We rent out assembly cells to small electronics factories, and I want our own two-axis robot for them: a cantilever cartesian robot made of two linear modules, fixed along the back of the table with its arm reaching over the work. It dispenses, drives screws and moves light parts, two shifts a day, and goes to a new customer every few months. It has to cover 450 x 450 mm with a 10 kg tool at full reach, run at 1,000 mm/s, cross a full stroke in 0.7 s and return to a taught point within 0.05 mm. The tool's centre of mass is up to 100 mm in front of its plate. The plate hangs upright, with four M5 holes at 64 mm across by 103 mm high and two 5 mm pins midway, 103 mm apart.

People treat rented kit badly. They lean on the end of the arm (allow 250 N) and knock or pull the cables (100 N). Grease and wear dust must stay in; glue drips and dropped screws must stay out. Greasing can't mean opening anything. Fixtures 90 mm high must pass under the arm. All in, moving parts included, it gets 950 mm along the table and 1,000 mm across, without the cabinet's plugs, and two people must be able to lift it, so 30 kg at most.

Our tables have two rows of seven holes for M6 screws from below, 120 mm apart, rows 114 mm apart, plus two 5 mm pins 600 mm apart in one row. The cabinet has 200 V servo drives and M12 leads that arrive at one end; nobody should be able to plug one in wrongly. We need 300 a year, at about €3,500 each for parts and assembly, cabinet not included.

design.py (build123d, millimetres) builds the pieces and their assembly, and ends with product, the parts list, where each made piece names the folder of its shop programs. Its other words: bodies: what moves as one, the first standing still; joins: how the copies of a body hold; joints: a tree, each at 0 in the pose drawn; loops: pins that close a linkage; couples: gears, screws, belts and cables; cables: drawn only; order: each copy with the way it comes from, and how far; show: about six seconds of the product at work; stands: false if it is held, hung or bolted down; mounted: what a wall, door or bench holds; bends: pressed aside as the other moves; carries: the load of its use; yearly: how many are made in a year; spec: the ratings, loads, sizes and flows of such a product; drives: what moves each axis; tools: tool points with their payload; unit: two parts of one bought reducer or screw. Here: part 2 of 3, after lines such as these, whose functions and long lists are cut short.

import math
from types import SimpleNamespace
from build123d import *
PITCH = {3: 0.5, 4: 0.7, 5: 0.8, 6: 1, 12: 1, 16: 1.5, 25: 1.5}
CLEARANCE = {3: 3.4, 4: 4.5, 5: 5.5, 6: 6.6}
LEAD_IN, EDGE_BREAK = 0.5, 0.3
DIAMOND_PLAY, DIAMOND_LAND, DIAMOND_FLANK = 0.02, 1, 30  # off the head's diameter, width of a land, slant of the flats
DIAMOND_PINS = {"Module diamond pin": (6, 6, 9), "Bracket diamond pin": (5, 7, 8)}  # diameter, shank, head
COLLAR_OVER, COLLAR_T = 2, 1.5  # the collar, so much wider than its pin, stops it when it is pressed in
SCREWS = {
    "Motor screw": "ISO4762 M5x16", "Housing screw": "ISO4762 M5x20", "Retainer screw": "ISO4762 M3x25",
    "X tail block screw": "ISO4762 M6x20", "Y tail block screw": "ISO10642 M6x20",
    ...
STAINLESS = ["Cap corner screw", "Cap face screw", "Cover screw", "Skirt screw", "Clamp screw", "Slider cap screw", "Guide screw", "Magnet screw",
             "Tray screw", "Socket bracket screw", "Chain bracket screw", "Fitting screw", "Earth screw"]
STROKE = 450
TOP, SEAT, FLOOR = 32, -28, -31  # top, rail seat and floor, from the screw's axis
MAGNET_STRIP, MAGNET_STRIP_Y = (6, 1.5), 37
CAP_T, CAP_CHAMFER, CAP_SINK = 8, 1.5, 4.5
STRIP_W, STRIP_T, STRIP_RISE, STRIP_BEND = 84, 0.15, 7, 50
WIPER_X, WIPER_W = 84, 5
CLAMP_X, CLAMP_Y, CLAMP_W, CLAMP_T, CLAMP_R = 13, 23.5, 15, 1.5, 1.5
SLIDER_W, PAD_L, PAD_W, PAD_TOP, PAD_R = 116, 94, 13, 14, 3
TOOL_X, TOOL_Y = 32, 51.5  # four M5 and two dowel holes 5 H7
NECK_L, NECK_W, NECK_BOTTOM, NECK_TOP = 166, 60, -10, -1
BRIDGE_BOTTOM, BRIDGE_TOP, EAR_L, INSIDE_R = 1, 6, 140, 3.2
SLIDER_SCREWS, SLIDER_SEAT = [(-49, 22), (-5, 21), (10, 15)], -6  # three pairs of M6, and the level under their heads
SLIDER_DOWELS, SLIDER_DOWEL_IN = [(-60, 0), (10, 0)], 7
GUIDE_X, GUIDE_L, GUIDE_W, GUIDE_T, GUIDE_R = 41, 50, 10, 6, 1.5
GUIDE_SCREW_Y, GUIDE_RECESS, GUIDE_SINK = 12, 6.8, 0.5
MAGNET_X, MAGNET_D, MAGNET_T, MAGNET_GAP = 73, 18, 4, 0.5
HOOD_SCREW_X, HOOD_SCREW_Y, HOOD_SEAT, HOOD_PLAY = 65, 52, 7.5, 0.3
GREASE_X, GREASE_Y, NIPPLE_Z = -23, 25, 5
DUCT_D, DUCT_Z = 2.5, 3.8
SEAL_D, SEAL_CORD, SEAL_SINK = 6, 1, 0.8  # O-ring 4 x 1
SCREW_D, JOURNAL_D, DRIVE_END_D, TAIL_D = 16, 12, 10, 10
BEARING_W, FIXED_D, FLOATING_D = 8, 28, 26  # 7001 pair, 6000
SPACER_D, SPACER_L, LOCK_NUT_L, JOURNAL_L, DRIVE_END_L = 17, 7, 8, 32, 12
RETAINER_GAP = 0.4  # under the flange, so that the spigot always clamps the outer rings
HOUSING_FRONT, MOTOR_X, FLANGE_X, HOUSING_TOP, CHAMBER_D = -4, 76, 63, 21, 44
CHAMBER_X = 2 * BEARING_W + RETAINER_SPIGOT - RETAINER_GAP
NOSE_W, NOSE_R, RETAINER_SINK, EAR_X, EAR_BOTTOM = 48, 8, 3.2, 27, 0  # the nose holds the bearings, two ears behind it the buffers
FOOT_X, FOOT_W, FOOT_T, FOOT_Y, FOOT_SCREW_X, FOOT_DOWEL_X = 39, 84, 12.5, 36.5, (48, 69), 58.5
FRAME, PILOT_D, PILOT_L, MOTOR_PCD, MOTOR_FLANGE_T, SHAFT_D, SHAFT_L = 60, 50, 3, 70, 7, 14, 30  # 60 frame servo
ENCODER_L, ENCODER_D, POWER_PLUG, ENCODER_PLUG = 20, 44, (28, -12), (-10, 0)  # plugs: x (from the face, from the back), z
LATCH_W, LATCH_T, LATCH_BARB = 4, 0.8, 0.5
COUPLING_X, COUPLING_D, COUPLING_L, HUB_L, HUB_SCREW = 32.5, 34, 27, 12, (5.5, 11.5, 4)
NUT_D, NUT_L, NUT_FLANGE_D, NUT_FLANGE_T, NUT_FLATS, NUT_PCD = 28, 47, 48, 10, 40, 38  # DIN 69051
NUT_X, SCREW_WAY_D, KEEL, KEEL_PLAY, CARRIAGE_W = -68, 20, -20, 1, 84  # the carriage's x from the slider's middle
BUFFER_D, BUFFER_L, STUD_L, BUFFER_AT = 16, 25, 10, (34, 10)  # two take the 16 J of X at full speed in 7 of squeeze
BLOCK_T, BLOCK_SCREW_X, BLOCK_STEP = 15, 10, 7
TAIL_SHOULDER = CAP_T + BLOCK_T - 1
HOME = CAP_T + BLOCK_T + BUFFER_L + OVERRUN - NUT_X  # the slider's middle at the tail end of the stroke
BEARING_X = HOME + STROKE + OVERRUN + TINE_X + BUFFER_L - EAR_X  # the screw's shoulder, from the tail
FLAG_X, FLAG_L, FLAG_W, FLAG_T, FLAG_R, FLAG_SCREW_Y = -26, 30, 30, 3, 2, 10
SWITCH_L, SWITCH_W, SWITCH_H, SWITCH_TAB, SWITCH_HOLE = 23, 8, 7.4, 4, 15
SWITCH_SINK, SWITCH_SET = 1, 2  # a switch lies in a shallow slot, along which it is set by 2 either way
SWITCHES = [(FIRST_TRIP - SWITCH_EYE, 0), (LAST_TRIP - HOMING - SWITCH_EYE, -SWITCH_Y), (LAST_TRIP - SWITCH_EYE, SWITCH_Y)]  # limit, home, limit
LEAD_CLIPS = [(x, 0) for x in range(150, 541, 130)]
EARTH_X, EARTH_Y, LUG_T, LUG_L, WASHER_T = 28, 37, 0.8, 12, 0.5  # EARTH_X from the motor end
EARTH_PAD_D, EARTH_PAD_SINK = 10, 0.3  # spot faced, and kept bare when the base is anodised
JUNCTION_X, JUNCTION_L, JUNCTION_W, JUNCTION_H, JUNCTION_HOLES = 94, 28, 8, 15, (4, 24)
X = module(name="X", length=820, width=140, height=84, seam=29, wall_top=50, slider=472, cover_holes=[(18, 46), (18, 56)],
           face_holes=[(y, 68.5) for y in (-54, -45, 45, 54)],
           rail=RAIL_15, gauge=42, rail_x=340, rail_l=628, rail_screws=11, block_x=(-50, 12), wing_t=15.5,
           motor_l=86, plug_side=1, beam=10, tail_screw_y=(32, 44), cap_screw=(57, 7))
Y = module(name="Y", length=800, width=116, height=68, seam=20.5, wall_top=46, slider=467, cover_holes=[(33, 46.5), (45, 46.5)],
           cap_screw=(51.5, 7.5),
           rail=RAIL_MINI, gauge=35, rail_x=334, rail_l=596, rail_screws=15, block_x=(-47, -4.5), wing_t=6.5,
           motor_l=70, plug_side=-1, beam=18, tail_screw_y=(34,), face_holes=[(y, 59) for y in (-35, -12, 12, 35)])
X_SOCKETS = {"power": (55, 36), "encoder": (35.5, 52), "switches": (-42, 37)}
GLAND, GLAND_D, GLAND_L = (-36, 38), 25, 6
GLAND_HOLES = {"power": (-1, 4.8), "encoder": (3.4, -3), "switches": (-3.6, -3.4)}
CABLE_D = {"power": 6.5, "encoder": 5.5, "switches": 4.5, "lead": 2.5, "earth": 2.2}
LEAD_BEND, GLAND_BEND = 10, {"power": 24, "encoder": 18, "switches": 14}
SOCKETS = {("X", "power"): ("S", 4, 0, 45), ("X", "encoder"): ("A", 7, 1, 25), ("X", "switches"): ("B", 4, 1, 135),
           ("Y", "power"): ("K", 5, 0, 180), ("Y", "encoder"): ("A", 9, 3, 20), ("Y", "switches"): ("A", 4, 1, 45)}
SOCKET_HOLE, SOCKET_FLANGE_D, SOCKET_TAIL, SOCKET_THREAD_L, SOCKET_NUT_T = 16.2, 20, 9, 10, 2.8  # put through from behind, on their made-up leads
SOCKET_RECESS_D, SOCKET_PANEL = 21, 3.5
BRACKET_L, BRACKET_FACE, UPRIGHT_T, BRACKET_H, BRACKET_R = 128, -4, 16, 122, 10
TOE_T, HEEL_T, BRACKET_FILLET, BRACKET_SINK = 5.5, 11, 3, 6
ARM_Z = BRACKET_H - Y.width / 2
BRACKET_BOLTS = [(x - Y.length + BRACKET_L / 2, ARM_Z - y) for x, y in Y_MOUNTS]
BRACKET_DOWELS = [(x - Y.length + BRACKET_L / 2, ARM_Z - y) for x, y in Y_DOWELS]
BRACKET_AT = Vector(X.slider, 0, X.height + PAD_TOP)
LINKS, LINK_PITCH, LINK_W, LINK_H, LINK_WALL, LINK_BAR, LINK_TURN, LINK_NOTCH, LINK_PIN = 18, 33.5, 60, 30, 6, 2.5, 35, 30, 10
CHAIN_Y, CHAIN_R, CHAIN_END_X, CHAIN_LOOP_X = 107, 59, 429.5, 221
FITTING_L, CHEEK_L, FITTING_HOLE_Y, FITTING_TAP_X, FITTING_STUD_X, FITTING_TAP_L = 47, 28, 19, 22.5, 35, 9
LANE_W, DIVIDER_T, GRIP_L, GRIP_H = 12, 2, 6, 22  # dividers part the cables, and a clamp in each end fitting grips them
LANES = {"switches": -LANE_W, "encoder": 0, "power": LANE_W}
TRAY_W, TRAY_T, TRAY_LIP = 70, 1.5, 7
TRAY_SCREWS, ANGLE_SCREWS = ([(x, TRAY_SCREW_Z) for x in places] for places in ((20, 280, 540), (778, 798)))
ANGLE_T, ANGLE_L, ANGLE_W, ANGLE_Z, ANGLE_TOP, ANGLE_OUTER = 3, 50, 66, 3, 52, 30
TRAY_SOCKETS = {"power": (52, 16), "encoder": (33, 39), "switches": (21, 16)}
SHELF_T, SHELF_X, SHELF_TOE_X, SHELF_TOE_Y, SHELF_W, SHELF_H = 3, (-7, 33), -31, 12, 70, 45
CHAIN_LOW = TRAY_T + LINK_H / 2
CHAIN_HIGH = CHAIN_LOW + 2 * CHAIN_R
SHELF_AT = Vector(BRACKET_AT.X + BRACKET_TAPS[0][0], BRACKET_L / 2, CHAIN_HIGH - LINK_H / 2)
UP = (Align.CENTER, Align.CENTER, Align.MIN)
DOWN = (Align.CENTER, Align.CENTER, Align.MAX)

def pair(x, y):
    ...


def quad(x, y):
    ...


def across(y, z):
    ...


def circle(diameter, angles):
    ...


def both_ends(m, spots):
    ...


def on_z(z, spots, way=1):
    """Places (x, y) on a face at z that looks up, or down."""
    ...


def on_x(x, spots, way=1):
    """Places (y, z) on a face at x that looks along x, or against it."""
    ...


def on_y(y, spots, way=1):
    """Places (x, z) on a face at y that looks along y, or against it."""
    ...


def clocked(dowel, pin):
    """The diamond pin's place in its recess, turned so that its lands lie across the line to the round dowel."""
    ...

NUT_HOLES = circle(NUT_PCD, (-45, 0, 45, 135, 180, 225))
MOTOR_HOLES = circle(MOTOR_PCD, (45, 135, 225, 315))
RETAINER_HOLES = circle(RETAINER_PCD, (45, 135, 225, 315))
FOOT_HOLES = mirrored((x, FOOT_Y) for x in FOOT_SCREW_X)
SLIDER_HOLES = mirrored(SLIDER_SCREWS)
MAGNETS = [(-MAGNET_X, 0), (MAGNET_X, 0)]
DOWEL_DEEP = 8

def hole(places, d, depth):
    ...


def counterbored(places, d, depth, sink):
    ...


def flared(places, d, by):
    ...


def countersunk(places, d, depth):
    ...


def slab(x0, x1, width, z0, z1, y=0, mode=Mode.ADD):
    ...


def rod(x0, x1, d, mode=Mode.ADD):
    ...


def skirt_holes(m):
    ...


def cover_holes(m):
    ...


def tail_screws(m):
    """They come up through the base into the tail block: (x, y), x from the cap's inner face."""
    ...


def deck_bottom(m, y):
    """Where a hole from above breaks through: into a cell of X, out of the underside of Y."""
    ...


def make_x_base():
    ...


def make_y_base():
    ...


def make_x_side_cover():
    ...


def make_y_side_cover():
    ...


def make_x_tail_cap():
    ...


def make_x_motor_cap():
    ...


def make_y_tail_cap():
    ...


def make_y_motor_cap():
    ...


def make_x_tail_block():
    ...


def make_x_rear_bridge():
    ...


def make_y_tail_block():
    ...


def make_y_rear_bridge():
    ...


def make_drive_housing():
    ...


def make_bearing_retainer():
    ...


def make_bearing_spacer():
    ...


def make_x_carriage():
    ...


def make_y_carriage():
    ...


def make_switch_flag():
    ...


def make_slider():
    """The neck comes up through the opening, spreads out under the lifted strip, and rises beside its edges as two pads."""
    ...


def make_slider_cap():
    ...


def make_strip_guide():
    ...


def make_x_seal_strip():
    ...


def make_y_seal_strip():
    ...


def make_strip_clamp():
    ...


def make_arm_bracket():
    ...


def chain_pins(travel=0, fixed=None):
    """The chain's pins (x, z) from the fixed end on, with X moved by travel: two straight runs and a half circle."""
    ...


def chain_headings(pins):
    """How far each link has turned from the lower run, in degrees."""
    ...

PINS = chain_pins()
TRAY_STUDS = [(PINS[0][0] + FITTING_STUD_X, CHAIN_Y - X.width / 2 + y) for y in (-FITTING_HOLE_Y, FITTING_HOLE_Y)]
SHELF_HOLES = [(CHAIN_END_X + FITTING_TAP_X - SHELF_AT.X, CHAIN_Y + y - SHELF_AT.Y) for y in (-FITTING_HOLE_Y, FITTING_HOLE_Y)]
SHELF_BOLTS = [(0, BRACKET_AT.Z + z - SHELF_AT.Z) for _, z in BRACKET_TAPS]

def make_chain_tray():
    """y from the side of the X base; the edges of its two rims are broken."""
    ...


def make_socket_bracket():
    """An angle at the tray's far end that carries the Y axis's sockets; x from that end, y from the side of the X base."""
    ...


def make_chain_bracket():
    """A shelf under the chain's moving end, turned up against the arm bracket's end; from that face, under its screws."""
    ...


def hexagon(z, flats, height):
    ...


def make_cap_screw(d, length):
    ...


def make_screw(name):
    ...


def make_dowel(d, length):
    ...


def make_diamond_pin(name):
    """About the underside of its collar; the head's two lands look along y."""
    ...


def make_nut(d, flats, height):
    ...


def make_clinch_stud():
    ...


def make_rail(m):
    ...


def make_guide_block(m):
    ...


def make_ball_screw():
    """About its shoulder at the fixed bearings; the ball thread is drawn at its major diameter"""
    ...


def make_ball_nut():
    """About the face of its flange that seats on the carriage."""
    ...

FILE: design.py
def make_grease_nipple():
    """DIN 3405 A, for a pointed nozzle; drawn without its ball"""
    with BuildPart() as nipple:
        Cylinder(3, 5, align=DOWN)
        hexagon(0, 7, 3)
        hole(on_z(3, [(0, 0)]), DUCT_D, 8)
        flared(on_z(3, [(0, 0)]), DUCT_D, 1.5)
    return nipple.part


def make_grease_seal():
    with BuildPart() as seal:
        Torus((SEAL_D - SEAL_CORD) / 2, SEAL_CORD / 2)
    return seal.part


def make_inner_ring(bore):
    with BuildPart() as ring:
        Cylinder((bore + 5.1) / 2, BEARING_W, align=UP)
        Hole(bore / 2)
    return ring.part


def make_outer_ring(bore, outside):
    with BuildPart() as ring:
        Cylinder(outside / 2, BEARING_W, align=UP)
        chamfer(ring.edges().filter_by(GeomType.CIRCLE), 0.3)
        Hole((bore + 5.3) / 2)
        hole(on_z(BEARING_W, [(0, 0)]) + on_z(0, [(0, 0)], -1), outside - 4.5, 0.3)  # the shields lie back
    return ring.part


def make_circlip():
    with BuildPart() as ring:
        with BuildSketch():
            with Locations((0, 0.36)):
                Circle(6.24)
            with Locations((0, -5.5)):
                RectangleRounded(8.4, 4.4, 1)
            Circle(4.8, mode=Mode.SUBTRACT)
            Rectangle(2.4, 10, align=(Align.CENTER, Align.MAX), mode=Mode.SUBTRACT)
            with Locations(*across(2.7, -6)):
                Circle(0.75, mode=Mode.SUBTRACT)
        extrude(amount=1)
    return ring.part


HUB_SCREWS = [(HUB_SCREW[0], HUB_SCREW[1]), (COUPLING_L - HUB_SCREW[0], HUB_SCREW[1])]


def make_coupling():
    """Two slit hubs with a pack of steel discs between them."""
    with BuildPart() as coupling:
        rod(0, HUB_L, COUPLING_D)
        rod(HUB_L, COUPLING_L - HUB_L, COUPLING_D - 6)
        rod(COUPLING_L / 2 - 0.4, COUPLING_L / 2 + 0.4, COUPLING_D)
        rod(COUPLING_L - HUB_L, COUPLING_L, COUPLING_D)
        rod(0, HUB_L, DRIVE_END_D, mode=Mode.SUBTRACT)
        rod(HUB_L, COUPLING_L, SHAFT_D, mode=Mode.SUBTRACT)
        for start in (0, COUPLING_L - HUB_L + 2):
            slab(start, start + HUB_L - 2, COUPLING_D / 2, -0.5, 0.5, y=COUPLING_D / 4, mode=Mode.SUBTRACT)
        counterbored(on_z(COUPLING_D / 2, HUB_SCREWS), 3, COUPLING_D / 2, COUPLING_D / 2 - HUB_SCREW[2])
        hole(on_z(0, HUB_SCREWS), 3, 8)
    return coupling.part


def motor_section(size):
    with BuildSketch(Plane.YZ) as section:
        Rectangle(size, size)
        with Locations(*quad(FRAME / 2, FRAME / 2)):
            RectangleRounded(21, 21, 5, mode=Mode.SUBTRACT)  # room for the screws' heads
    return section.sketch


def motor_socket(x, z, length, height):
    """Stands 3 out of the motor's side, with a ramped lug on top for the plug's latch."""
    side, top = FRAME / 2, z + height / 2
    slab(x - length / 2, x + length / 2, 6, z - height / 2, top, y=side)
    with BuildSketch(Plane.YZ.offset(x)) as lug:
        Polygon((side + 1.8, top), (side + 3, top), (side + 2, top + LATCH_BARB), (side + 1.8, top + LATCH_BARB), align=None)
    extrude(lug.sketch, amount=LATCH_W / 2 - 0.2, both=True)


def make_motor(m):
    """Flange and stator, about the flange's face, with the power socket."""
    back = m.motor_l - ENCODER_L
    with BuildPart() as motor:
        slab(0, MOTOR_FLANGE_T, FRAME, -FRAME / 2, FRAME / 2)
        chamfer(motor.edges().filter_by(Axis.X), 1.5)
        extrude(motor_section(FRAME), amount=back, dir=(1, 0, 0))
        rod(-PILOT_L, 0, PILOT_D - 0.02)
        motor_socket(*POWER_PLUG, 16, 10)
        rod(-PILOT_L, back, SHAFT_D + 0.1, mode=Mode.SUBTRACT)
        rod(10, back - 8, 31, mode=Mode.SUBTRACT)
        hole(on_x(MOTOR_FLANGE_T, MOTOR_HOLES), CLEARANCE[5], MOTOR_FLANGE_T)
    return motor.part


def make_motor_rotor(m):
    back = m.motor_l - ENCODER_L
    with BuildPart() as rotor:
        rod(-SHAFT_L, back + 3, SHAFT_D)
        chamfer(rotor.faces().sort_by(Axis.X)[0].edges(), LEAD_IN)
        rod(10.2, back - 8.2, 30)
        rod(back + 3, back + 4, 32)  # the encoder's disc
    return rotor.part


def make_encoder():
    """The motor's rear cover with its socket, about its front face."""
    with BuildPart() as cover:
        extrude(motor_section(FRAME), amount=ENCODER_L, dir=(1, 0, 0))
        motor_socket(ENCODER_L + ENCODER_PLUG[0], ENCODER_PLUG[1], 12, 8)
        rod(0, ENCODER_L - 2.5, ENCODER_D, mode=Mode.SUBTRACT)
    return cover.part


def make_encoder_board():
    with BuildPart() as board:
        rod(6, 7.6, ENCODER_D)
        slab(7.6, 9, 10, -5, 5)
    return board.part


def make_plug(length, height, reach):
    """A latching motor plug over its socket, about the motor's side; the cable leaves along +x."""
    with BuildPart() as plug:
        slab(-length / 2, length / 2, reach, -height / 2, height / 2, y=reach / 2)
        fillet(plug.edges().filter_by(Axis.X).group_by(Axis.Y)[-1], 2)
        top, free = height / 2 - 2, reach - 2
        slab(1.95 - length / 2, length / 2 - 1.95, 6, -top - 0.05, top + 0.05, mode=Mode.SUBTRACT)
        slab(-LATCH_W / 2 - 0.5, LATCH_W / 2 + 0.5, 2 * free, top, height / 2, mode=Mode.SUBTRACT)
        slab(-LATCH_W / 2, LATCH_W / 2, free - 0.5, top + LATCH_BARB + 0.1, top + LATCH_BARB + 0.1 + LATCH_T, y=free / 2 + 0.25)  # the latch
        slab(-LATCH_W / 2, LATCH_W / 2, 1.2, top + 0.05, top + LATCH_BARB + 0.1, y=1.1)
    return plug.part


def make_magnet_strip(m):
    with BuildPart() as strip:
        Box(m.profile - 1, *MAGNET_STRIP, align=UP)
    return strip.part


def make_wiper():
    """As squeezed between the cap's brim and the strip, which it holds down on the covers."""
    with BuildPart() as wiper:
        Box(WIPER_W, STRIP_W, BRIDGE_BOTTOM - STRIP_T, align=UP)
    return wiper.part


def make_strip_magnet():
    with BuildPart() as magnet:
        Cylinder(MAGNET_D / 2, MAGNET_T, align=UP)
        countersunk(on_z(MAGNET_T, [(0, 0)]), 3, MAGNET_T)
    return magnet.part


def make_buffer():
    with BuildPart() as buffer:
        Cylinder(BUFFER_D / 2, BUFFER_L, align=UP)
        fillet(buffer.faces().sort_by(Axis.Z)[-1].edges(), 1.5)
        Cylinder(2.5, STUD_L, align=DOWN)
    return buffer.part


def make_switch():
    with BuildPart() as switch:
        slab(0, SWITCH_L, SWITCH_W, 0, SWITCH_TAB)
        slab(0, SWITCH_W + 2, SWITCH_W, 0, SWITCH_H)
        with BuildSketch():
            with Locations((SWITCH_HOLE, 0)):
                SlotCenterToCenter(2 * SWITCH_SET, 3.2)
        extrude(amount=SWITCH_TAB, mode=Mode.SUBTRACT)
    return switch.part


def make_lead_clip():
    with BuildPart() as clip:
        slab(-5, 5, 14, 0, 1)
        slab(-3, 3, CABLE_D["lead"] + 2.4, 0, CABLE_D["lead"] + 1.4)
        slab(-5, 5, CABLE_D["lead"], 0, CABLE_D["lead"] + 0.2, mode=Mode.SUBTRACT)
    return clip.part


def make_earth_lug():
    """DIN 46234 4-1; the wire leaves along -x."""
    with BuildPart() as lug:
        Cylinder(4, LUG_T, align=UP)
        slab(-8, 0, 2.8, 0, LUG_T)
        with Locations((2.5 - LUG_L, 0, 1.6)):
            Cylinder(1.6, 5, rotation=(0, 90, 0))
        hole(on_z(LUG_T, [(0, 0)]), 4.3, LUG_T)
    return lug.part


def make_toothed_washer():
    """DIN 6798 A, drawn pressed flat."""
    with BuildPart() as washer:
        Cylinder(4, WASHER_T, align=UP)
        Hole(4.3 / 2)
        with PolarLocations(3.7, 11):
            Box(1.4, 0.3, WASHER_T, align=UP, mode=Mode.SUBTRACT)
    return washer.part


def make_junction():
    with BuildPart() as junction:
        slab(0, JUNCTION_L, JUNCTION_W, 0, JUNCTION_H)
        fillet(junction.edges().filter_by(Axis.Z), 1)
        hole(on_z(JUNCTION_H, [(x, 0) for x in JUNCTION_HOLES]), 3.2, JUNCTION_H)
    return junction.part


def make_socket(axis, kind):
    """About the flange that seats behind the panel; an M16 x 1.5 thread goes through it, and the plug comes from +z."""
    _, outer, inner, key = SOCKETS[axis, kind]
    front = SOCKET_THREAD_L + 8
    with BuildPart() as socket:
        Cylinder(SOCKET_FLANGE_D / 2, 3, align=DOWN)
        Cylinder(8, SOCKET_TAIL, align=DOWN)
        Cylinder(8, SOCKET_THREAD_L, align=UP)
        Cylinder(6, front, align=UP)
        hole(on_z(front, [(0, 0)]), 8.4, 8)
        pins = circle(5.4, [360 * k / outer for k in range(outer)]) + circle(2 if inner > 1 else 0, [120 * k for k in range(inner)])
        with Locations(*on_z(SOCKET_THREAD_L, pins)):
            Cylinder(0.4, 6, align=UP)
        with Locations(*on_z(SOCKET_THREAD_L, circle(8, [key]))):
            Cylinder(0.7, 7, align=UP)
    return socket.part


def make_gland():
    with BuildPart() as gland:
        Cylinder(GLAND_D / 2, CAP_T, align=DOWN)
        hexagon(0, GLAND_D + 5, GLAND_L - 1)
        Cylinder(GLAND_D / 2, GLAND_L, align=UP)
        for name, (y, z) in GLAND_HOLES.items():
            hole(on_z(GLAND_L, [(-z, y)]), CABLE_D[name], GLAND_L + CAP_T)
    return gland.part


def chain_cheeks(outer_at, inner_at, x0, x1):
    """Both side plates from x0 to x1: at one pin the outer half is left, with a socket; at the other the inner half, with a pivot."""
    r, half = LINK_H / 2, LINK_W / 2
    split = half - LINK_WALL / 2
    with BuildPart() as cheeks:
        slab(x0, x1, LINK_WALL, -r, r, y=split)
        for x, side, y0, y1 in ((outer_at, 1, half - LINK_WALL, split + 0.1), (inner_at, -1, split - 0.1, half)):
            if x is None:
                continue
            with Locations(*on_y(half, [(x, 0)])):
                Cylinder(r, LINK_WALL, align=DOWN)
            with BuildSketch(Plane.XZ.offset(-y0)):  # where the next link swings
                for turn in (0, LINK_TURN + 1) if side > 0 else (-LINK_NOTCH, 0, LINK_TURN + 1):
                    with Locations(Location((x, 0), 90 - side * (90 - turn))):
                        SlotCenterPoint((r, 0), (0, 0), LINK_H + 0.6)
            extrude(amount=y1 - y0, dir=(0, 1, 0), mode=Mode.SUBTRACT)
            with Locations(*on_y(split - 0.1, [(x, 0)])):
                if side > 0:
                    Cylinder(LINK_PIN / 2 + 0.1, 2.2, align=UP, mode=Mode.SUBTRACT)
                else:
                    Cylinder(LINK_PIN / 2, 2, align=UP)
        mirror(about=Plane.XZ)
    return cheeks.part


def chain_bar(x0, x1, z0, z1, free=0):
    """A bar between the side plates; over the length free, at its +x end, it clears the next link's plates."""
    inside = LINK_W - 2 * LINK_WALL
    slab(x0, x1, inside - 0.4, z0, z1)
    slab(x0, x1 - free, inside + 2, z0, z1)


def make_chain_link():
    """About its first pin, as it lies in the lower run: the closed side is down."""
    r = LINK_H / 2
    with BuildPart() as link:
        add(chain_cheeks(0, -LINK_PITCH, -LINK_PITCH, 0))
        chain_bar(5.5 - LINK_PITCH, -2, -r, LINK_BAR - r, free=7.5)
        chain_bar(-23, -11, r - LINK_BAR, r)
        for y in (-LANE_W / 2, LANE_W / 2):
            slab(-20, -14, DIVIDER_T, -r, r, y=y)
    return link.part


def cable_clamp(x):
    """A split block across an end fitting, from x on, that grips each cable; drawn as one with the fitting"""
    slab(x, x + GRIP_L, LINK_W - 2 * LINK_WALL, -LINK_H / 2, GRIP_H - LINK_H / 2)
    for name, y in LANES.items():
        hole(on_x(x + GRIP_L, [(y, 0)]), CABLE_D[name], GRIP_L)


def make_fixed_fitting():
    r = LINK_H / 2
    with BuildPart() as fitting:
        add(chain_cheeks(None, 0, 0, CHEEK_L))
        chain_bar(5.5, FITTING_L, -r, LINK_BAR - r)
        cable_clamp(FITTING_L - GRIP_L)
        hole(on_z(0, pair(FITTING_STUD_X, FITTING_HOLE_Y)), CLEARANCE[4], r)
    return fitting.part


def make_moving_fitting():
    """Drawn like a link; it is turned over when it is fitted."""
    r = LINK_H / 2
    with BuildPart() as fitting:
        add(chain_cheeks(0, None, -FITTING_L, 0))
        chain_bar(-FITTING_L, -2, -r, LINK_BAR - r, free=7.5)
        chain_bar(-CHEEK_L, -r - 2, r - FITTING_TAP_L, r)
        cable_clamp(-FITTING_L)
        hole(on_z(r, pair(-FITTING_TAP_X, FITTING_HOLE_Y)), 4, FITTING_TAP_L)
    return fitting.part


# ---- Where everything goes
X.place = Location()
Y.place = Location(Plane(BRACKET_AT + (BRACKET_FACE, BRACKET_L / 2 - Y.length, ARM_Z), x_dir=(0, 1, 0), z_dir=(-1, 0, 0)))
X.frame, X.carrier, Y.frame, Y.carrier = "base", "arm", "arm", "tool slider"
SOCKET_PIECES = {(n, kind): f"{n} {kind.removesuffix('es')} socket" for n, kind in SOCKETS}


def layout(m):
    """Each piece's places in a module's frame: those that stand, that slide and that turn."""
    n, middle, rail = m.name, [(0, 0)], m.rail
    turned = Location((m.length, 0, 0), (0, 0, 180))
    inside, drive, face = Pos(CAP_T, 0, m.axis), Pos(BEARING_X, 0, m.axis), Pos(BEARING_X + MOTOR_X, 0, m.axis)
    tail, carriage, slider = Pos(TAIL_SHOULDER, 0, m.axis), Pos(m.slider, 0, m.axis), Pos(m.slider, 0, m.height)
    coupling, motor = drive * Pos(COUPLING_X, 0, 0), face * Rot(0 if m.plug_side > 0 else 180, 0, 0)
    pad = m.seat - EARTH_PAD_SINK

    def at(place, spots):
        return [place * spot for spot in spots]

    fixed_bearings = at(drive, on_x(0, middle) + on_x(BEARING_W, middle))
    tail_bearing = at(tail, on_x(0, middle, -1))
    covers = on_z(m.height, cover_holes(m))
    corners, faces = on_x(CAP_SINK, across(*m.cap_screw), -1), on_x(0, m.face_holes, -1)
    stands = {
        f"{n} base": [Pos()], f"{n} side cover": [Pos(), turned], f"{n} tail cap": [Pos()], f"{n} motor cap": [turned],
        f"{n} tail block": [inside], f"{n} rear bridge": [turned * inside], f"{n} seal strip": [Pos(0, 0, m.height)],
        f"{n} magnet strip": on_z(m.height - MAGNET_STRIP[1], pair(m.length / 2, MAGNET_STRIP_Y)),
        f"{n} rail": on_z(m.seat, pair(m.rail_x, m.gauge)),
        f"{n} rail screw": on_z(m.seat + rail.height - rail.sink, m.rail_holes),
        f"{n} motor": [motor], f"{n} encoder": [motor * Pos(m.motor_l - ENCODER_L, 0, 0)],
        f"{n} encoder board": [motor * Pos(m.motor_l - ENCODER_L, 0, 0)],
        "Power plug": [motor * Pos(POWER_PLUG[0], FRAME / 2, POWER_PLUG[1])],
        "Encoder plug": [motor * Pos(m.motor_l + ENCODER_PLUG[0], FRAME / 2, ENCODER_PLUG[1])],
        "Motor screw": at(face, on_x(MOTOR_FLANGE_T, MOTOR_HOLES)),
        "Drive housing": [drive], "Housing screw": at(drive, on_z(SEAT + FOOT_T, FOOT_HOLES)),
        "Housing dowel": at(drive, on_z(SEAT + FOOT_T, [(FOOT_DOWEL_X, -FOOT_Y)], -1)),
        "Module diamond pin": [drive * clocked(*on_z(SEAT, pair(FOOT_DOWEL_X, FOOT_Y)))],
        "Fixed bearing outer ring": fixed_bearings, "Tail bearing outer ring": tail_bearing,
        "Bearing retainer": at(drive, on_x(CHAMBER_X + RETAINER_GAP, middle, -1)),
        "Retainer screw": at(drive, on_x(HOUSING_FRONT + RETAINER_SINK, RETAINER_HOLES, -1)),
        "Buffer": at(inside, on_x(BLOCK_T, across(*BUFFER_AT))) + at(drive, on_x(EAR_X, across(*BUFFER_AT), -1)),
        f"{n} tail block screw": at(Pos(CAP_T, 0, 0), on_z(deck_bottom(m, m.gauge), tail_screws(m), -1)),
        "Cap corner screw": at(turned, corners) + (corners if m is Y else []), "Cap face screw": at(turned, faces) + (faces if m is X else []),
        "Cover screw": covers + at(turned, covers),
        "Strip clamp": on_z(m.height + STRIP_T, both_ends(m, [(CLAMP_X, 0)])),
        "Clamp screw": on_z(m.height + STRIP_T + CLAMP_T, both_ends(m, pair(CLAMP_X, CLAMP_Y))),
        "Proximity switch": on_z(m.floor - SWITCH_SINK, SWITCHES),
        "Switch screw": on_z(m.floor - SWITCH_SINK + SWITCH_TAB, [(x + SWITCH_HOLE, y) for x, y in SWITCHES]),
        "Lead clip": on_z(m.floor, LEAD_CLIPS), "Toothed washer": on_z(pad, [m.earth]),
        "Earth lug": on_z(pad + WASHER_T, [m.earth]), "Earth screw": on_z(pad + WASHER_T + LUG_T, [m.earth]),
        "Switch junction": on_z(m.ledge, [(BEARING_X + JUNCTION_X, m.junction_y)]),
        "Junction screw": on_z(m.ledge + JUNCTION_H, [(BEARING_X + JUNCTION_X + x, m.junction_y) for x in JUNCTION_HOLES]),
    }
    if m is X:
        stands |= {SOCKET_PIECES["X", kind]: on_x(m.length - SOCKET_PANEL, [place]) for kind, place in X_SOCKETS.items()}
        stands["Socket nut"] = on_x(m.length, X_SOCKETS.values())
    else:
        skirts = on_y(m.width / 2, skirt_holes(m))
        stands["Skirt screw"] = skirts + at(turned, skirts)
        stands["Cable gland"] = on_x(m.length, [GLAND])
    slides = {
        f"{n} guide block": at(carriage, on_z(SEAT, m.blocks)), f"{n} carriage": [carriage],
        f"{n} block screw": at(carriage, on_z(m.wing + m.wing_t, m.block_holes)),
        f"{n} ball nut": [carriage * Pos(NUT_X, 0, 0)], "Ball nut screw": at(carriage, on_x(NUT_X - NUT_FLANGE_T, NUT_HOLES, -1)),
        "Grease seal": at(carriage, on_z(m.wing + SEAL_SINK / 2, m.ports)), "Grease nipple": at(slider, on_y(SLIDER_W / 2, [(GREASE_X, NIPPLE_Z)])),
        "Switch flag": at(carriage, on_z(KEEL, [(FLAG_X, 0)], -1)), "Flag screw": at(carriage, on_z(KEEL - FLAG_T, pair(FLAG_X, FLAG_SCREW_Y), -1)),
        "Slider": [slider], "Slider screw": at(slider, on_z(SLIDER_SEAT, SLIDER_HOLES)),
        "Slider dowel": at(slider, on_z(NECK_BOTTOM - SLIDER_DOWEL_IN, SLIDER_DOWELS[:1])),
        "Module diamond pin": [slider * clocked(*on_z(NECK_BOTTOM, SLIDER_DOWELS))],
        "Strip guide": at(slider, on_z(STRIP_RISE - GUIDE_T, [(-GUIDE_X, 0), (GUIDE_X, 0)])),
        "Guide screw": at(slider, on_z(STRIP_RISE - GUIDE_SINK, quad(GUIDE_X, GUIDE_SCREW_Y))),
        "Strip magnet": at(slider, on_z(-MAGNET_GAP - MAGNET_T, MAGNETS)), "Magnet screw": at(slider, on_z(-MAGNET_GAP, MAGNETS)),
        "Strip wiper": at(slider, on_z(STRIP_T, across(WIPER_X, 0))),
        "Slider cap": [slider], "Slider cap screw": at(slider, on_z(HOOD_SEAT, quad(HOOD_SCREW_X, HOOD_SCREW_Y))),
    }
    turns = {
        f"{n} ball screw": [drive], f"{n} motor rotor": [face], "Coupling": [coupling],
        "Coupling screw": at(coupling, on_z(HUB_SCREW[2], HUB_SCREWS)),
        "Fixed bearing inner ring": fixed_bearings, "Tail bearing inner ring": tail_bearing,
        "Bearing spacer": at(drive, on_x(2 * BEARING_W, middle)), "Lock nut": at(drive, on_x(2 * BEARING_W + SPACER_L, middle)),
        "Circlip": at(tail, on_x(-BEARING_W, middle, -1)),
    }
    return {m.frame: stands, m.carrier: slides, f"{n} screw": turns}


def between_modules():
    """The pieces that belong to neither module, by body, in the product's frame."""
    bracket, tray, shelf = Pos(BRACKET_AT), Pos(0, X.width / 2, 0), Pos(SHELF_AT)
    pinned = [on_z(0, pair(0, TOOL_Y), -1), on_x(BRACKET_FACE, BRACKET_DOWELS, -1)]  # the bracket's foot and its arm face
    bodies = {
        "base": {
            "Chain tray": [tray], "Toothed washer": on_y(X.width / 2 + TRAY_T, TRAY_SCREWS),
            "Tray screw": on_y(X.width / 2 + TRAY_T + WASHER_T, TRAY_SCREWS),
            "Socket bracket": [tray * Pos(X.length, 0, 0)], "Socket bracket screw": on_y(X.width / 2 + TRAY_T + ANGLE_T, ANGLE_SCREWS),
            "Tray stud": [tray * place for place in on_z(0, TRAY_STUDS)],
            "Stud nut": [tray * place for place in on_z(TRAY_T + LINK_BAR, TRAY_STUDS)],
            **{SOCKET_PIECES["Y", kind]: [tray * on_x(X.length - ANGLE_T, [place])[0]] for kind, place in TRAY_SOCKETS.items()},
            "Socket nut": [tray * place for place in on_x(X.length, TRAY_SOCKETS.values())],
            "Fixed chain fitting": [Pos(PINS[0][0], CHAIN_Y, CHAIN_LOW)],
        },
        "arm": {
            "Arm bracket": [bracket],
            "Toe screw": [bracket * place for place in on_z(TOE_T, pair(-TOOL_X, TOOL_Y))],
            "Heel screw": [bracket * place for place in on_z(HEEL_T, pair(TOOL_X, TOOL_Y))],
            "Bracket dowel": [bracket * place * Pos(0, 0, -DOWEL_DEEP) for place, _ in pinned],
            "Bracket diamond pin": [bracket * clocked(*places) for places in pinned],
            "Arm screw": [bracket * place for place in on_x(BRACKET_FACE + UPRIGHT_T - BRACKET_SINK, BRACKET_BOLTS)],
            "Chain bracket": [shelf], "Chain bracket screw": [shelf * place for place in on_y(SHELF_T, SHELF_BOLTS)],
            "Moving chain fitting": [Location((CHAIN_END_X, CHAIN_Y, CHAIN_HIGH), (0, 180, 0))],
            "Fitting screw": [shelf * place for place in on_z(-SHELF_T, SHELF_HOLES, -1)],
        },
    }
    for k, ((x, z), heading) in enumerate(zip(PINS, chain_headings(PINS)), 1):
        bodies[f"link {k}"] = {"Chain link": [Location((x, CHAIN_Y, z), (0, heading, 0))]}
    return bodies


PLACES, BODIES, COPIES = {}, {}, {}
for owner, frame, bodies in (("X", X.place, layout(X)), ("Y", Y.place, layout(Y)), ("", Location(), between_modules())):
    for body, pieces in bodies.items():
        for piece, places in pieces.items():
            for place in places:
                PLACES.setdefault(piece, []).append(frame * place)
                BODIES.setdefault(body, []).append(f"{piece}-{len(PLACES[piece])}")
                COPIES.setdefault((owner, piece), []).append(f"{piece}-{len(PLACES[piece])}")


def copies(piece, shape):
    return [place * shape for place in PLACES[piece]]


if __name__ == "__main__":
    assembly = Compound(children=[
        *copies("X base", make_x_base()),  # X base
        *copies("X side cover", make_x_side_cover()),  # X side cover
        *copies("X tail cap", make_x_tail_cap()),  # X tail cap
        *copies("X motor cap", make_x_motor_cap()),  # X motor cap
        *copies("X tail block", make_x_tail_block()),  # X tail block
        *copies("X rear bridge", make_x_rear_bridge()),  # X rear bridge
        *copies("X carriage", make_x_carriage()),  # X carriage
        *copies("X seal strip", make_x_seal_strip()),  # X seal strip
        *copies("Y base", make_y_base()),  # Y base
        *copies("Y side cover", make_y_side_cover()),  # Y side cover
        *copies("Y tail cap", make_y_tail_cap()),  # Y tail cap
        *copies("Y motor cap", make_y_motor_cap()),  # Y motor cap
        *copies("Y tail block", make_y_tail_block()),  # Y tail block
        *copies("Y rear bridge", make_y_rear_bridge()),  # Y rear bridge
        *copies("Y carriage", make_y_carriage()),  # Y carriage
        *copies("Y seal strip", make_y_seal_strip()),  # Y seal strip
        *copies("Drive housing", make_drive_housing()),  # Drive housing
        *copies("Bearing retainer", make_bearing_retainer()),  # Bearing retainer
        *copies("Bearing spacer", make_bearing_spacer()),  # Bearing spacer
        *copies("Slider", make_slider()),  # Slider
        *copies("Slider cap", make_slider_cap()),  # Slider cap
        *copies("Strip guide", make_strip_guide()),  # Strip guide
        *copies("Strip clamp", make_strip_clamp()),  # Strip clamp
        *copies("Switch flag", make_switch_flag()),  # Switch flag
        *copies("Arm bracket", make_arm_bracket()),  # Arm bracket
        *copies("Chain tray", make_chain_tray()),  # Chain tray
        *copies("Chain bracket", make_chain_bracket()),  # Chain bracket
        *copies("Socket bracket", make_socket_bracket()),  # Socket bracket
        *copies("X rail", make_rail(X)),  # X rail
        *copies("X guide block", make_guide_block(X)),  # X guide block
        *copies("X ball screw", make_ball_screw()),  # X ball screw
        *copies("X motor", make_motor(X)),  # X motor
        *copies("X motor rotor", make_motor_rotor(X)),  # X motor rotor
        *copies("X magnet strip", make_magnet_strip(X)),  # X magnet strip
        *copies("X ball nut", make_ball_nut()),  # X ball nut
        *copies("X encoder", make_encoder()),  # X encoder
        *copies("X encoder board", make_encoder_board()),  # X encoder board
        *copies("X rail screw", make_cap_screw(X.rail.screw, X.rail.bolt)),  # X rail screw
        *copies("X block screw", make_cap_screw(X.rail.screw, X.rail.block_bolt)),  # X block screw
        *copies("Y rail", make_rail(Y)),  # Y rail
        *copies("Y guide block", make_guide_block(Y)),  # Y guide block

        *copies("Y ball screw", make_ball_screw()),  # Y ball screw
        *copies("Y motor", make_motor(Y)),  # Y motor
        *copies("Y motor rotor", make_motor_rotor(Y)),  # Y motor rotor
        *copies("Y magnet strip", make_magnet_strip(Y)),  # Y magnet strip
        *copies("Y ball nut", make_ball_nut()),  # Y ball nut
        *copies("Y encoder", make_encoder()),  # Y encoder
        *copies("Y encoder board", make_encoder_board()),  # Y encoder board
        *copies("Y rail screw", make_cap_screw(Y.rail.screw, Y.rail.bolt)),  # Y rail screw
        *copies("Y block screw", make_cap_screw(Y.rail.screw, Y.rail.block_bolt)),  # Y block screw
        *copies("Fixed bearing inner ring", make_inner_ring(JOURNAL_D)),  # Fixed bearing inner ring
        *copies("Fixed bearing outer ring", make_outer_ring(JOURNAL_D, FIXED_D)),  # Fixed bearing outer ring
        *copies("Tail bearing inner ring", make_inner_ring(TAIL_D)),  # Tail bearing inner ring
        *copies("Tail bearing outer ring", make_outer_ring(TAIL_D, FLOATING_D)),  # Tail bearing outer ring
        *copies("Lock nut", make_nut(JOURNAL_D, 17, LOCK_NUT_L)),  # Lock nut
        *copies("Circlip", make_circlip()),  # Circlip
        *copies("Coupling", make_coupling()),  # Coupling
        *copies("Grease nipple", make_grease_nipple()),  # Grease nipple
        *copies("Grease seal", make_grease_seal()),  # Grease seal
        *copies("Buffer", make_buffer()),  # Buffer
        *copies("Strip magnet", make_strip_magnet()),  # Strip magnet
        *copies("Strip wiper", make_wiper()),  # Strip wiper
        *copies("Lead clip", make_lead_clip()),  # Lead clip
        *copies("Earth lug", make_earth_lug()),  # Earth lug
        *copies("Toothed washer", make_toothed_washer()),  # Toothed washer
        *copies("Proximity switch", make_switch()),  # Proximity switch
        *copies("Switch junction", make_junction()),  # Switch junction
        *copies("Power plug", make_plug(20, 14, 14)),  # Power plug
        *copies("Encoder plug", make_plug(16, 12, 10)),  # Encoder plug
        *copies("X power socket", make_socket("X", "power")),  # X power socket
        *copies("X encoder socket", make_socket("X", "encoder")),  # X encoder socket
        *copies("X switch socket", make_socket("X", "switches")),  # X switch socket
        *copies("Y power socket", make_socket("Y", "power")),  # Y power socket
        *copies("Y encoder socket", make_socket("Y", "encoder")),  # Y encoder socket
        *copies("Y switch socket", make_socket("Y", "switches")),  # Y switch socket
        *copies("Socket nut", make_nut(16, 19, SOCKET_NUT_T)),  # Socket nut
        *copies("Cable gland", make_gland()),  # Cable gland
        *copies("Chain link", make_chain_link()),  # Chain link
        *copies("Fixed chain fitting", make_fixed_fitting()),  # Fixed chain fitting
        *copies("Moving chain fitting", make_moving_fitting()),  # Moving chain fitting
        *copies("Housing dowel", make_dowel(6, 20)),  # Housing dowel
        *copies("Slider dowel", make_dowel(6, 16)),  # Slider dowel
        *copies("Bracket dowel", make_dowel(5, 16)),  # Bracket dowel
        *copies("Module diamond pin", make_diamond_pin("Module diamond pin")),  # Module diamond pin
        *copies("Bracket diamond pin", make_diamond_pin("Bracket diamond pin")),  # Bracket diamond pin
        *copies("Tray stud", make_clinch_stud()),  # Tray stud
        *copies("Stud nut", make_nut(4, 7, 3.2)),  # Stud nut
        *copies("Motor screw", make_screw("Motor screw")),  # Motor screw
        *copies("Housing screw", make_screw("Housing screw")),  # Housing screw
        *copies("Retainer screw", make_screw("Retainer screw")),  # Retainer screw
        *copies("X tail block screw", make_screw("X tail block screw")),  # X tail block screw
        *copies("Y tail block screw", make_screw("Y tail block screw")),  # Y tail block screw
        *copies("Cap corner screw", make_screw("Cap corner screw")),  # Cap corner screw
        *copies("Cap face screw", make_screw("Cap face screw")),  # Cap face screw
        *copies("Cover screw", make_screw("Cover screw")),  # Cover screw
        *copies("Skirt screw", make_screw("Skirt screw")),  # Skirt screw
        *copies("Clamp screw", make_screw("Clamp screw")),  # Clamp screw
        *copies("Switch screw", make_screw("Switch screw")),  # Switch screw
        *copies("Junction screw", make_screw("Junction screw")),  # Junction screw
        *copies("Ball nut screw", make_screw("Ball nut screw")),  # Ball nut screw
        *copies("Flag screw", make_screw("Flag screw")),  # Flag screw
        *copies("Slider screw", make_screw("Slider screw")),  # Slider screw
        *copies("Guide screw", make_screw("Guide screw")),  # Guide screw
        *copies("Magnet screw", make_screw("Magnet screw")),  # Magnet screw
        *copies("Slider cap screw", make_screw("Slider cap screw")),  # Slider cap screw
        *copies("Coupling screw", make_screw("Coupling screw")),  # Coupling screw
        *copies("Tray screw", make_screw("Tray screw")),  # Tray screw
        *copies("Toe screw", make_screw("Toe screw")),  # Toe screw
        *copies("Heel screw", make_screw("Heel screw")),  # Heel screw
        *copies("Arm screw", make_screw("Arm screw")),  # Arm screw
        *copies("Chain bracket screw", make_screw("Chain bracket screw")),  # Chain bracket screw
        *copies("Fitting screw", make_screw("Fitting screw")),  # Fitting screw
        *copies("Socket bracket screw", make_screw("Socket bracket screw")),  # Socket bracket screw
        *copies("Earth screw", make_screw("Earth screw")),  # Earth screw
    ])


# ---- The product
def made(folder, material="aluminium 6061-T6", finish="anodised aluminium", **more):
    return {"folder": folder, "material": material, "finish": finish, **more}


def unit(name, material, finish, grams, *threads, **more):
    return {"bought": name, "material": material, "finish": finish, "grams": grams, **({"threads": list(threads)} if threads else {}), **more}


def dowel(d, length):
    return unit(f"hardened dowel pin {d} m6 x {length}, steel, ISO 8734", "hardened steel, 60 HRC", "ground steel", round(0.00617 * d * d * length, 1))


def diamond_pin(d, shank, head):
    sizes = f"shank {d} m6 x {shank}, collar {d + COLLAR_OVER} x {COLLAR_T}, head {d - DIAMOND_PLAY:g} x {head}"
    grams = 0.00617 * (d * d * (shank + 0.6 * head) + (d + COLLAR_OVER) ** 2 * COLLAR_T)
    return unit(f"diamond locating pin, hardened steel, {sizes}", "hardened steel, 60 HRC", "ground steel", round(grams, 1))


def thread(male, d, start, end):
    return {"male": male, "d": d, "pitch": PITCH[d], "from": list(start), "to": list(end)}


def spot(m, x, y, z):
    return [round(v, 2) for v in (m.place * Pos(x, y, z)).position]


def way(m, x, y, z):
    return [round(v, 3) for v in (m.place * Pos(x, y, z)).position - m.place.position]


def of(m, piece):
    """The copies of a piece in one module."""
    return COPIES.get((m.name, piece)) or COPIES.get((m.name, f"{m.name} {piece}"), [])


def module_pieces(m, watts, motor_grams, rail_name, rail_grams, block_grams):
    n, rail, folder = m.name, m.rail, m.name.lower()
    motor = f"AC servo motor, 60 frame, {watts} W, 200 V, 3000 rpm, with 17 bit encoder"
    guide = f"profile rail and carriage {rail_name}, {m.rail_l} long, two carriages with top grease ports"
    screw = f"ball screw and nut 16 x 20, C7, thread {BEARING_X - TAIL_SHOULDER} long, oil hole in the nut's body"
    taps = [thread(False, rail.screw, (x, y, rail.total), (x, y, rail.total - rail.deep)) for x, y in quad(rail.holes[0] / 2, rail.holes[1] / 2)]
    return {
        f"{n} base": made(f"{folder}_base", "aluminium 6063-T6"), f"{n} side cover": made(f"{folder}_side_cover", "aluminium 6063-T6"),
        **{f"{n} {piece}": made(f"{folder}_{piece.replace(' ', '_')}") for piece in ("tail cap", "motor cap", "tail block", "rear bridge", "carriage")},
        f"{n} seal strip": made(f"{folder}_seal_strip", "stainless spring steel 301", "polished stainless steel", flexible=True),  # hard rolled, so magnetic
        f"{n} magnet strip": unit(f"rubber magnet strip 6 x 1.5, self-adhesive, {m.profile - 1} long", "rubber", "black rubber", 26),
        f"{n} rail": unit(guide, "bearing steel", "ground steel", round(rail_grams * m.rail_l)),
        f"{n} guide block": unit(guide, "bearing steel", "ground steel", block_grams, *taps),
        f"{n} rail screw": {"bought": f"ISO4762 M{rail.screw}x{rail.bolt}"}, f"{n} block screw": {"bought": f"ISO4762 M{rail.screw}x{rail.block_bolt}"},
        f"{n} ball screw": unit(screw, "bearing steel", "bright steel", round(1.45 * BEARING_X), thread(True, JOURNAL_D, (JOURNAL_L - 11, 0, 0), (JOURNAL_L, 0, 0))),
        f"{n} ball nut": unit(screw, "bearing steel", "grey steel", 230),
        f"{n} motor": unit(motor, "aluminium", "black paint", motor_grams[0]), f"{n} motor rotor": unit(motor, "steel", "bright steel", motor_grams[1]),
        f"{n} encoder": unit(motor, "PBT", "dark grey plastic", 50), f"{n} encoder board": unit(motor, "FR4", "green plastic", 8),
    }


CHAIN = "drag chain 25 x 48, pitch 33.5, R 59, closed outside, with dividers and clamping end fittings"
FIXED_BEARING = "angular contact ball bearing 7001, 12 x 28 x 8, preloaded pair"
SOCKET_THREAD = thread(True, 16, (0, 0, 0), (0, 0, SOCKET_THREAD_L))
SOCKET_RATINGS = {"power": "630 V 12 A", "encoder": "30 V 1.5 A", "switches": "60 V 4 A"}
PIECES = {
    **module_pieces(X, 400, (800, 250), "15, standard", 1.45, 180),
    **module_pieces(Y, 200, (580, 180), "miniature 15, standard", 1.06, 59),
    "Drive housing": made("drive_housing"), "Slider": made("slider"), "Slider cap": made("slider_cap"), "Arm bracket": made("arm_bracket"),
    "Bearing retainer": made("bearing_retainer", "free-cutting steel 11SMnPb30", "blackened steel"),
    "Bearing spacer": made("bearing_spacer", "free-cutting steel 11SMnPb30", "blackened steel"),
    "Strip guide": made("strip_guide", "acetal (POM)", "white plastic"),
    "Strip clamp": made("strip_clamp", "stainless steel 304", "polished stainless steel"),
    "Switch flag": made("switch_flag", "steel DC01", "zinc steel"),
    "Chain tray": made("chain_tray", "aluminium 5052-H32"), "Chain bracket": made("chain_bracket", "mild steel S235", "zinc steel"),
    "Socket bracket": made("socket_bracket", "mild steel S235", "zinc steel"),
    **{name: {"bought": size, "finish": "stainless steel" if name in STAINLESS else "blackened steel"} for name, size in SCREWS.items()},
    "Housing dowel": dowel(6, 20), "Slider dowel": dowel(6, 16), "Bracket dowel": dowel(5, 16), "Grease seal": {"bought": "ORING 4x1"},
    **{name: diamond_pin(*sizes) for name, sizes in DIAMOND_PINS.items()},
    "Tray stud": {"bought": "STUD M4x10"}, "Stud nut": {"bought": "ISO4032 M4"},
    "Fixed bearing inner ring": unit(FIXED_BEARING, "bearing steel", "ground steel", 7),
    "Fixed bearing outer ring": unit(FIXED_BEARING, "bearing steel", "ground steel", 15),
    "Tail bearing inner ring": {"bought": "BEARING 6000"}, "Tail bearing outer ring": {"bought": "BEARING 6000"},
    "Lock nut": unit("self-locking bearing nut M12 x 1, 17 across flats", "steel", "blackened steel", 9, thread(False, 12, (0, 0, 0), (0, 0, LOCK_NUT_L))),
    "Circlip": unit("shaft circlip DIN 471 10 x 1, groove 9.6 x 1.1", "spring steel", "blackened spring steel", 0.4, flexible=True),
    "Coupling": unit("clamping disc coupling 34 x 27, bores 10 and 14, 4 N m", "aluminium", "anodised aluminium", 50,
                     *(thread(False, 3, (x, y, -0.5), (x, y, -8)) for x, y in HUB_SCREWS)),
    "Grease nipple": unit("funnel grease nipple DIN 3405 A, M6", "steel", "zinc steel", 1.7, thread(True, 6, (0, 0, 0), (0, 0, -5))),
    "Buffer": unit(f"stop buffer {BUFFER_D} x {BUFFER_L}, polyurethane 90 Shore A on an M5 stud", "TPU", "#c8872c plastic", 8,
                   thread(True, 5, (0, 0, 0), (0, 0, -STUD_L))),
    "Strip magnet": unit("countersunk disc magnet 18 x 4", "neodymium", "nickel", 7),
    "Proximity switch": unit("proximity sensor 8 x 7.4 x 23, top sensing, slotted tab, 2.5 mm, 24 V 15 mA", "PBT", "dark grey plastic", 2),
    "Switch junction": unit("plug-in terminal block for three sensors, 24 V", "PA6", "black plastic", 8),  # drawn as one with its plugs
    "Lead clip": unit("self-adhesive wire saddle 10 x 14 for 2.5 mm", "PA6", "white plastic", 0.2),
    "Earth lug": unit("bare ring terminal DIN 46234 4-1, M4, 0.5 to 1 mm2", "copper, tinned", "tin", 0.6),
    "Toothed washer": unit("toothed lock washer DIN 6798 A 4.3", "spring steel", "zinc steel", 0.1),
    "Strip wiper": unit(f"self-adhesive wiper strip {WIPER_W} x 1.2, polyester felt, {STRIP_W} long", "felt", "light grey felt", 0.1),
    "Power plug": unit("servo power plug, keyed, latching, 4 poles, 250 V 9 A", "PA6", "black plastic", 8),
    "Encoder plug": unit("servo encoder plug, keyed, latching, 7 poles, 5 V", "PA6", "black plastic", 5),
    **{SOCKET_PIECES[n, kind]: unit(f"circular connector M12 {coding}, {outer + inner} pins, panel, rear mounting, {SOCKET_RATINGS[kind]}",
                                    "brass, nickel plated", "nickel", 24, SOCKET_THREAD) for (n, kind), (coding, outer, inner, _) in SOCKETS.items()},
    "Socket nut": unit("hex lock nut M16x1.5, 19 across flats, 2.8 high", "brass, nickel plated", "nickel", 2.8,
                       thread(False, 16, (0, 0, 0), (0, 0, SOCKET_NUT_T))),
    "Cable gland": unit("split cable gland M25 x 1.5, flat, with a gripping grommet for three cables", "PA6", "black plastic", 10, thread(True, GLAND_D, (0, 0, 0), (0, 0, -CAP_T))),
    "Chain link": unit(CHAIN, "PA6-GF30", "black plastic", 22), "Fixed chain fitting": unit(CHAIN, "PA6-GF30", "black plastic", 25),
    "Moving chain fitting": unit(CHAIN, "PA6-GF30", "black plastic", 28,
                                 *(thread(False, 4, (x, y, LINK_H / 2), (x, y, LINK_H / 2 - FITTING_TAP_L)) for x, y in pair(-FITTING_TAP_X, FITTING_HOLE_Y))),
}


def module_joins(m):
    def each(pieces, host, how):
        return [[copy, of(m, host)[0], how] for piece in pieces for copy in of(m, piece)]

    return [
        *([strip, cover, "glue"] for strip, cover in zip(of(m, "magnet strip"), of(m, "side cover")[::-1])),
        *each(["Housing dowel"], "base", "press"), *each(["Slider dowel"], "carriage", "press"),
        *([pin, host, "press"] for pin, host in zip(of(m, "Module diamond pin"), of(m, "base") + of(m, "carriage"))),
        *each(["Tail bearing inner ring"], "ball screw", "press"),  # on a k5 journal behind a circlip, drawn at the nominal size
        *each(["ball screw", "motor rotor"], "Coupling", "clamp"),
        *each(["Power plug"], "motor", "snap"), *each(["Encoder plug"], "encoder", "snap"),
        *each(["Strip wiper"], "Slider cap", "glue"), *each(["Lead clip"], "base", "glue"),
    ]


def module_order(m):
    """The steps that build one module."""
    up, down, tail, rear, left, right = (way(m, *v) for v in ((0, 0, 1), (0, 0, -1), (-1, 0, 0), (1, 0, 0), (0, 1, 0), (0, -1, 0)))
    n = m.name

    def put(piece, side=None, travel=40, which=slice(None), also=()):
        names = [piece] if piece.startswith("@") else of(m, piece)[which] + [copy for other in also for copy in of(m, other)[which]]
        return [{"put": names, **({"from": side, "travel": travel} if side else {})}] if names else []

    def plug(piece):
        """Let down beside the motor, or over the wall of Y, and pushed home sideways."""
        return [{"put": of(m, piece), "path": [way(m, 0, 5 * m.plug_side, 0), way(m, 0, 0, 60)] if m is X else
                 [way(m, 0, 5 * m.plug_side, 0), way(m, 0, 0, 7), way(m, 0, 30 * m.plug_side, 0)]}]

    def group(name, *steps):
        return [{"group": f"{n} {name}", "steps": sum(steps, [])}]

    first, second, front, back = slice(0, 1), slice(1, 2), slice(0, 2), slice(2, 4)
    sockets = [SOCKET_PIECES[n, kind] for kind in LANES]
    return sum([
        put("base"), put("rail", up, 70), put("rail screw", up, 70), put("Housing dowel", up, 70), put("Module diamond pin", up, 70, first),
        put("Proximity switch", up, 70), put("Switch screw", up, 70), put("Switch junction", up, 70), put("Junction screw", up, 70),
        put("Lead clip", up, 70),
        group("fixed end", put("Drive housing"),
              put("Fixed bearing outer ring", rear, 90, first, ["Fixed bearing inner ring"]),
              put("Fixed bearing outer ring", rear, 90, second, ["Fixed bearing inner ring"]),
              put("Bearing retainer", rear, 80), put("Retainer screw", tail), put("Buffer", tail, 50, back)),
        put(f"@{n} fixed end", up, 90), put("Housing screw", up, 70),
        group("drive", put("carriage"), put("Slider dowel", up, 20), put("Module diamond pin", up, 20, second),
              put("Grease seal", down), put("guide block", down), put("block screw", up, 50),
              put("Switch flag", down, 20), put("Flag screw", down, 20), put("ball screw", tail, 300, also=["ball nut"]), put("Ball nut screw", tail),
              put("Tail bearing outer ring", tail, 30, also=["Tail bearing inner ring"]), put("Circlip", tail, 20)),
        put(f"@{n} drive", tail, BEARING_X + 50), put("Bearing spacer", rear, 80), put("Lock nut", rear, 80), put("Coupling", rear, 70),
        group("tail end", put("tail block"), put("Buffer", rear, 20, front)), put(f"@{n} tail end", tail, 70), put("tail block screw", down),
        put("motor", rear, 150, also=["motor rotor", "encoder", "encoder board"]), put("Motor screw", rear, 130), put("Coupling screw", up),
        put("Toothed washer", up, 70), put("Earth lug", up, 70), put("Earth screw", up, 70),
        group("motor end", put("motor cap"), *(put(piece, tail) for piece in sockets), put("Socket nut", rear, 30),
              put("rear bridge", tail), put("Cap face screw", rear, 30, slice(0, 4))),
        put(f"@{n} motor end", rear, 70), put("Cap corner screw", rear, 30, front), plug("Power plug"), plug("Encoder plug"), put("Cable gland", rear, 30),
        put("tail cap", tail), put("Cap corner screw", tail, 30, back), put("Cap face screw", tail, 30, slice(4, 8)),
        put("side cover", up, 70), put("Cover screw", up, 20), put("Skirt screw", left, 20, slice(0, 4)), put("Skirt screw", right, 20, slice(4, 8)),
        put("magnet strip", up, 20),
        group("slider", put("Slider"), put("Grease nipple", left, 20), put("Strip magnet", up, 20), put("Magnet screw", up, 20)),
        put(f"@{n} slider", up), put("Slider screw", up), put("Strip guide", up, 20), put("Guide screw", up, 20), put("seal strip", up),
        group("slider cap", put("Slider cap"), put("Strip wiper", down, 10)), put(f"@{n} slider cap", up), put("Slider cap screw", up, 20),
        put("Strip clamp", up, 20), put("Clamp screw", up, 20),
    ], [])


def step(piece, side, travel=30, which=slice(None)):
    return {"put": COPIES["", piece][which], "from": side, "travel": travel}


BRACKET_PINS = ("Bracket dowel", "Bracket diamond pin")
ORDER = [
    *module_order(X),
    {"group": "bracket", "steps": [{"put": ["Arm bracket-1"]}, *(step(pin, [0, 0, -1], which=slice(0, 1)) for pin in BRACKET_PINS),
                                   *(step(pin, [-1, 0, 0], which=slice(1, 2)) for pin in BRACKET_PINS)]},
    {"put": ["@bracket"], "from": [0, 0, 1], "travel": 30}, step("Toe screw", [0, 0, 1]), step("Heel screw", [0, 0, 1]),
    {"group": "Y module", "steps": module_order(Y)}, {"put": ["@Y module"], "from": [-1, 0, 0], "travel": 60}, step("Arm screw", [1, 0, 0], 60),
    {"group": "tray", "steps": [{"put": ["Chain tray-1"]}, step("Tray stud", [0, 0, -1])]},
    {"put": ["@tray"], "from": [0, 1, 0], "travel": 40}, step("Toothed washer", [0, 1, 0]), step("Tray screw", [0, 1, 0]),
    {"group": "sockets", "steps": [{"put": ["Socket bracket-1"]}, *(step(SOCKET_PIECES["Y", kind], [-1, 0, 0]) for kind in LANES),
                                   step("Socket nut", [1, 0, 0])]},
    {"put": ["@sockets"], "from": [0, 0, 1], "travel": 40}, step("Socket bracket screw", [0, 1, 0]),
    step("Chain bracket", [0, 1, 0], 20), step("Chain bracket screw", [0, 1, 0]),
    step("Fixed chain fitting", [0, 0, 1]), step("Stud nut", [0, 0, 1]),
    step("Moving chain fitting", [0, 0, 1]), step("Fitting screw", [0, 0, -1]),
    *({"put": [link], "in_place": "opened"} for link in COPIES["", "Chain link"]),  # its side plates spring over the pivots
]


def chain_bends(pins):
    headings = [0, *chain_headings(pins)]
    return [after - before for before, after in zip(headings, headings[1:])]


BENDS = chain_bends(PINS)
JOINTS = [
    *({"name": m.name, "type": "slide", "on": m.frame, "moves": m.carrier, "at": spot(m, m.slider, 0, m.axis), "axis": way(m, 1, 0, 0),
       "range": [HOME - m.slider, HOME + STROKE - m.slider]} for m in (X, Y)),
    *({"name": f"{m.name} screw", "type": "hinge", "on": m.frame, "moves": f"{m.name} screw", "at": spot(m, BEARING_X, 0, m.axis),
       "axis": way(m, 1, 0, 0)} for m in (X, Y)),
    *({"name": f"chain {k + 1}", "type": "hinge", "on": f"link {k}" if k else "base", "moves": f"link {k + 1}",
       "at": [PINS[k][0], CHAIN_Y, PINS[k][1]], "axis": [0, 1, 0], "range": [-BENDS[k], LINK_TURN - BENDS[k]], "limp": True} for k in range(LINKS)),
]


def travel(start, end, seconds):
    """A move from one (X, Y) to the next that speeds up and slows down, in short steps in which the chain rolls along."""
    count = max(math.ceil(abs(end[0] - start[0]) / 10), 1)
    times = [seconds * math.acos(1 - 2 * k / count) / math.pi for k in range(count + 1)]
    moves = []
    for k in range(1, count + 1):
        x, y = (a + (b - a) * k / count for a, b in zip(start, end))
        bends = chain_bends(chain_pins(x, PINS[0][0]))
        chain = {f"chain {i + 1}": round(now - drawn, 3) for i, (now, drawn) in enumerate(zip(bends, BENDS))}
        moves.append({"move": {"X": x, "Y": y, **chain}, "seconds": round(times[k] - times[k - 1], 3), "steady": count > 1})
    return moves


def show():
    (left, right), (out, back) = (joint["range"] for joint in JOINTS[:2])
    stops = [((0, 0), 0), ((left, back), 1.4), ((left, out), 1.2), ((right, out), 1.5), ((right, back), 1.2), ((0, 0), 0.7)]
    return [move for (start, _), (end, seconds) in zip(stops, stops[1:]) for move in travel(start, end, seconds)]


def cable(kind, points):
    return {"d": CABLE_D[kind], "finish": "black rubber", "through": points}


def inside(m, *points):
    """Points of a cable's way in a module: x, y, z, and the heading if it isn't along the module."""
    return [[m.frame, spot(m, *p[:3]), way(m, *(p[3] if len(p) > 3 else (1, 0, 0)))] for p in points]


def curve(start, heading, toward, r, degrees=90):
    """Along an arc that leaves start on its heading and turns toward one side: (point, heading) at every 45 degrees."""
    a, b = Vector(heading), Vector(toward).normalized()
    turns = [(math.sin(math.radians(t)), math.cos(math.radians(t))) for t in range(0, degrees + 1, 45)]
    return [(Vector(start) + a * r * sin + b * r * (1 - cos), a * cos + b * sin) for sin, cos in turns]


def switch_leads(m):
    """Along the floor, under the drive housing's nose, out under its ear, and one above the other to the junction."""
    leads, low, r = [], m.floor + 1.4, LEAD_BEND
    straight = -m.junction_y - r - FRAME / 2
    for k, (x, y) in enumerate(sorted(SWITCHES, key=lambda s: s[1])):
        cross, climb = BEARING_X + EAR_X + 1 + 3.5 * k, (10.5 - 3 * k) / (straight + math.pi / 2 * r)
        out = [(p.X, p.Y, p.Z + up, (h.X, h.Y, 0.08 * up)) for (p, h), up in zip(curve((cross - r, y, low), (1, 0, 0), (0, -1, 0), r), (0, 0.8, 2.6))]
        back = [(p.X, p.Y, p.Z + climb * (straight + i * math.pi / 4 * r), (h.X, h.Y, climb))
                for i, (p, h) in enumerate(curve((cross, m.junction_y + r, m.seat + 2), (0, -1, 0), (1, 0, 0), r))]
        leads.append(cable("lead", inside(m, (x + SWITCH_L, y, low), (x + SWITCH_L + 12, y, low), *out, (cross, -FRAME / 2 + 2, m.seat + 2, (0, -1, 0)),
                                          *back, (BEARING_X + JUNCTION_X, m.junction_y, m.ledge + 12 - 4 * k))))
    return leads


def cable_starts(m):
    """Where the power, encoder and switch cables of a module begin; the X encoder's leaves its plug toward the flange."""
    face, side = BEARING_X + MOTOR_X, m.plug_side
    return {"power": (face + POWER_PLUG[0] + 10, side * (FRAME / 2 + 8), m.axis + side * POWER_PLUG[1]),
            "encoder": (face + m.motor_l + ENCODER_PLUG[0] + (-8 if m is X else 8), side * (FRAME / 2 + 5.5), m.axis + side * ENCODER_PLUG[1]),
            "switches": (BEARING_X + JUNCTION_X + JUNCTION_L, m.junction_y, m.ledge + 10)}


def earth_lead(m):
    """The power cable's earth core, branched off at the motor's plug and taken down to the lug on the base."""
    (x, _, z), y = cable_starts(m)["power"], m.earth[1]
    high, low, r = z - 5, m.seat + 1.8, (m.earth[0] - LUG_L - x) / 2
    drop = [(x + r, y, level, (0, 0, -1)) for level in (high - r, low + r)] if m is Y else []
    return {**cable("earth", inside(m, (x, y, high), *drop, (x + 2 * r, y, low))), "finish": "green plastic"}
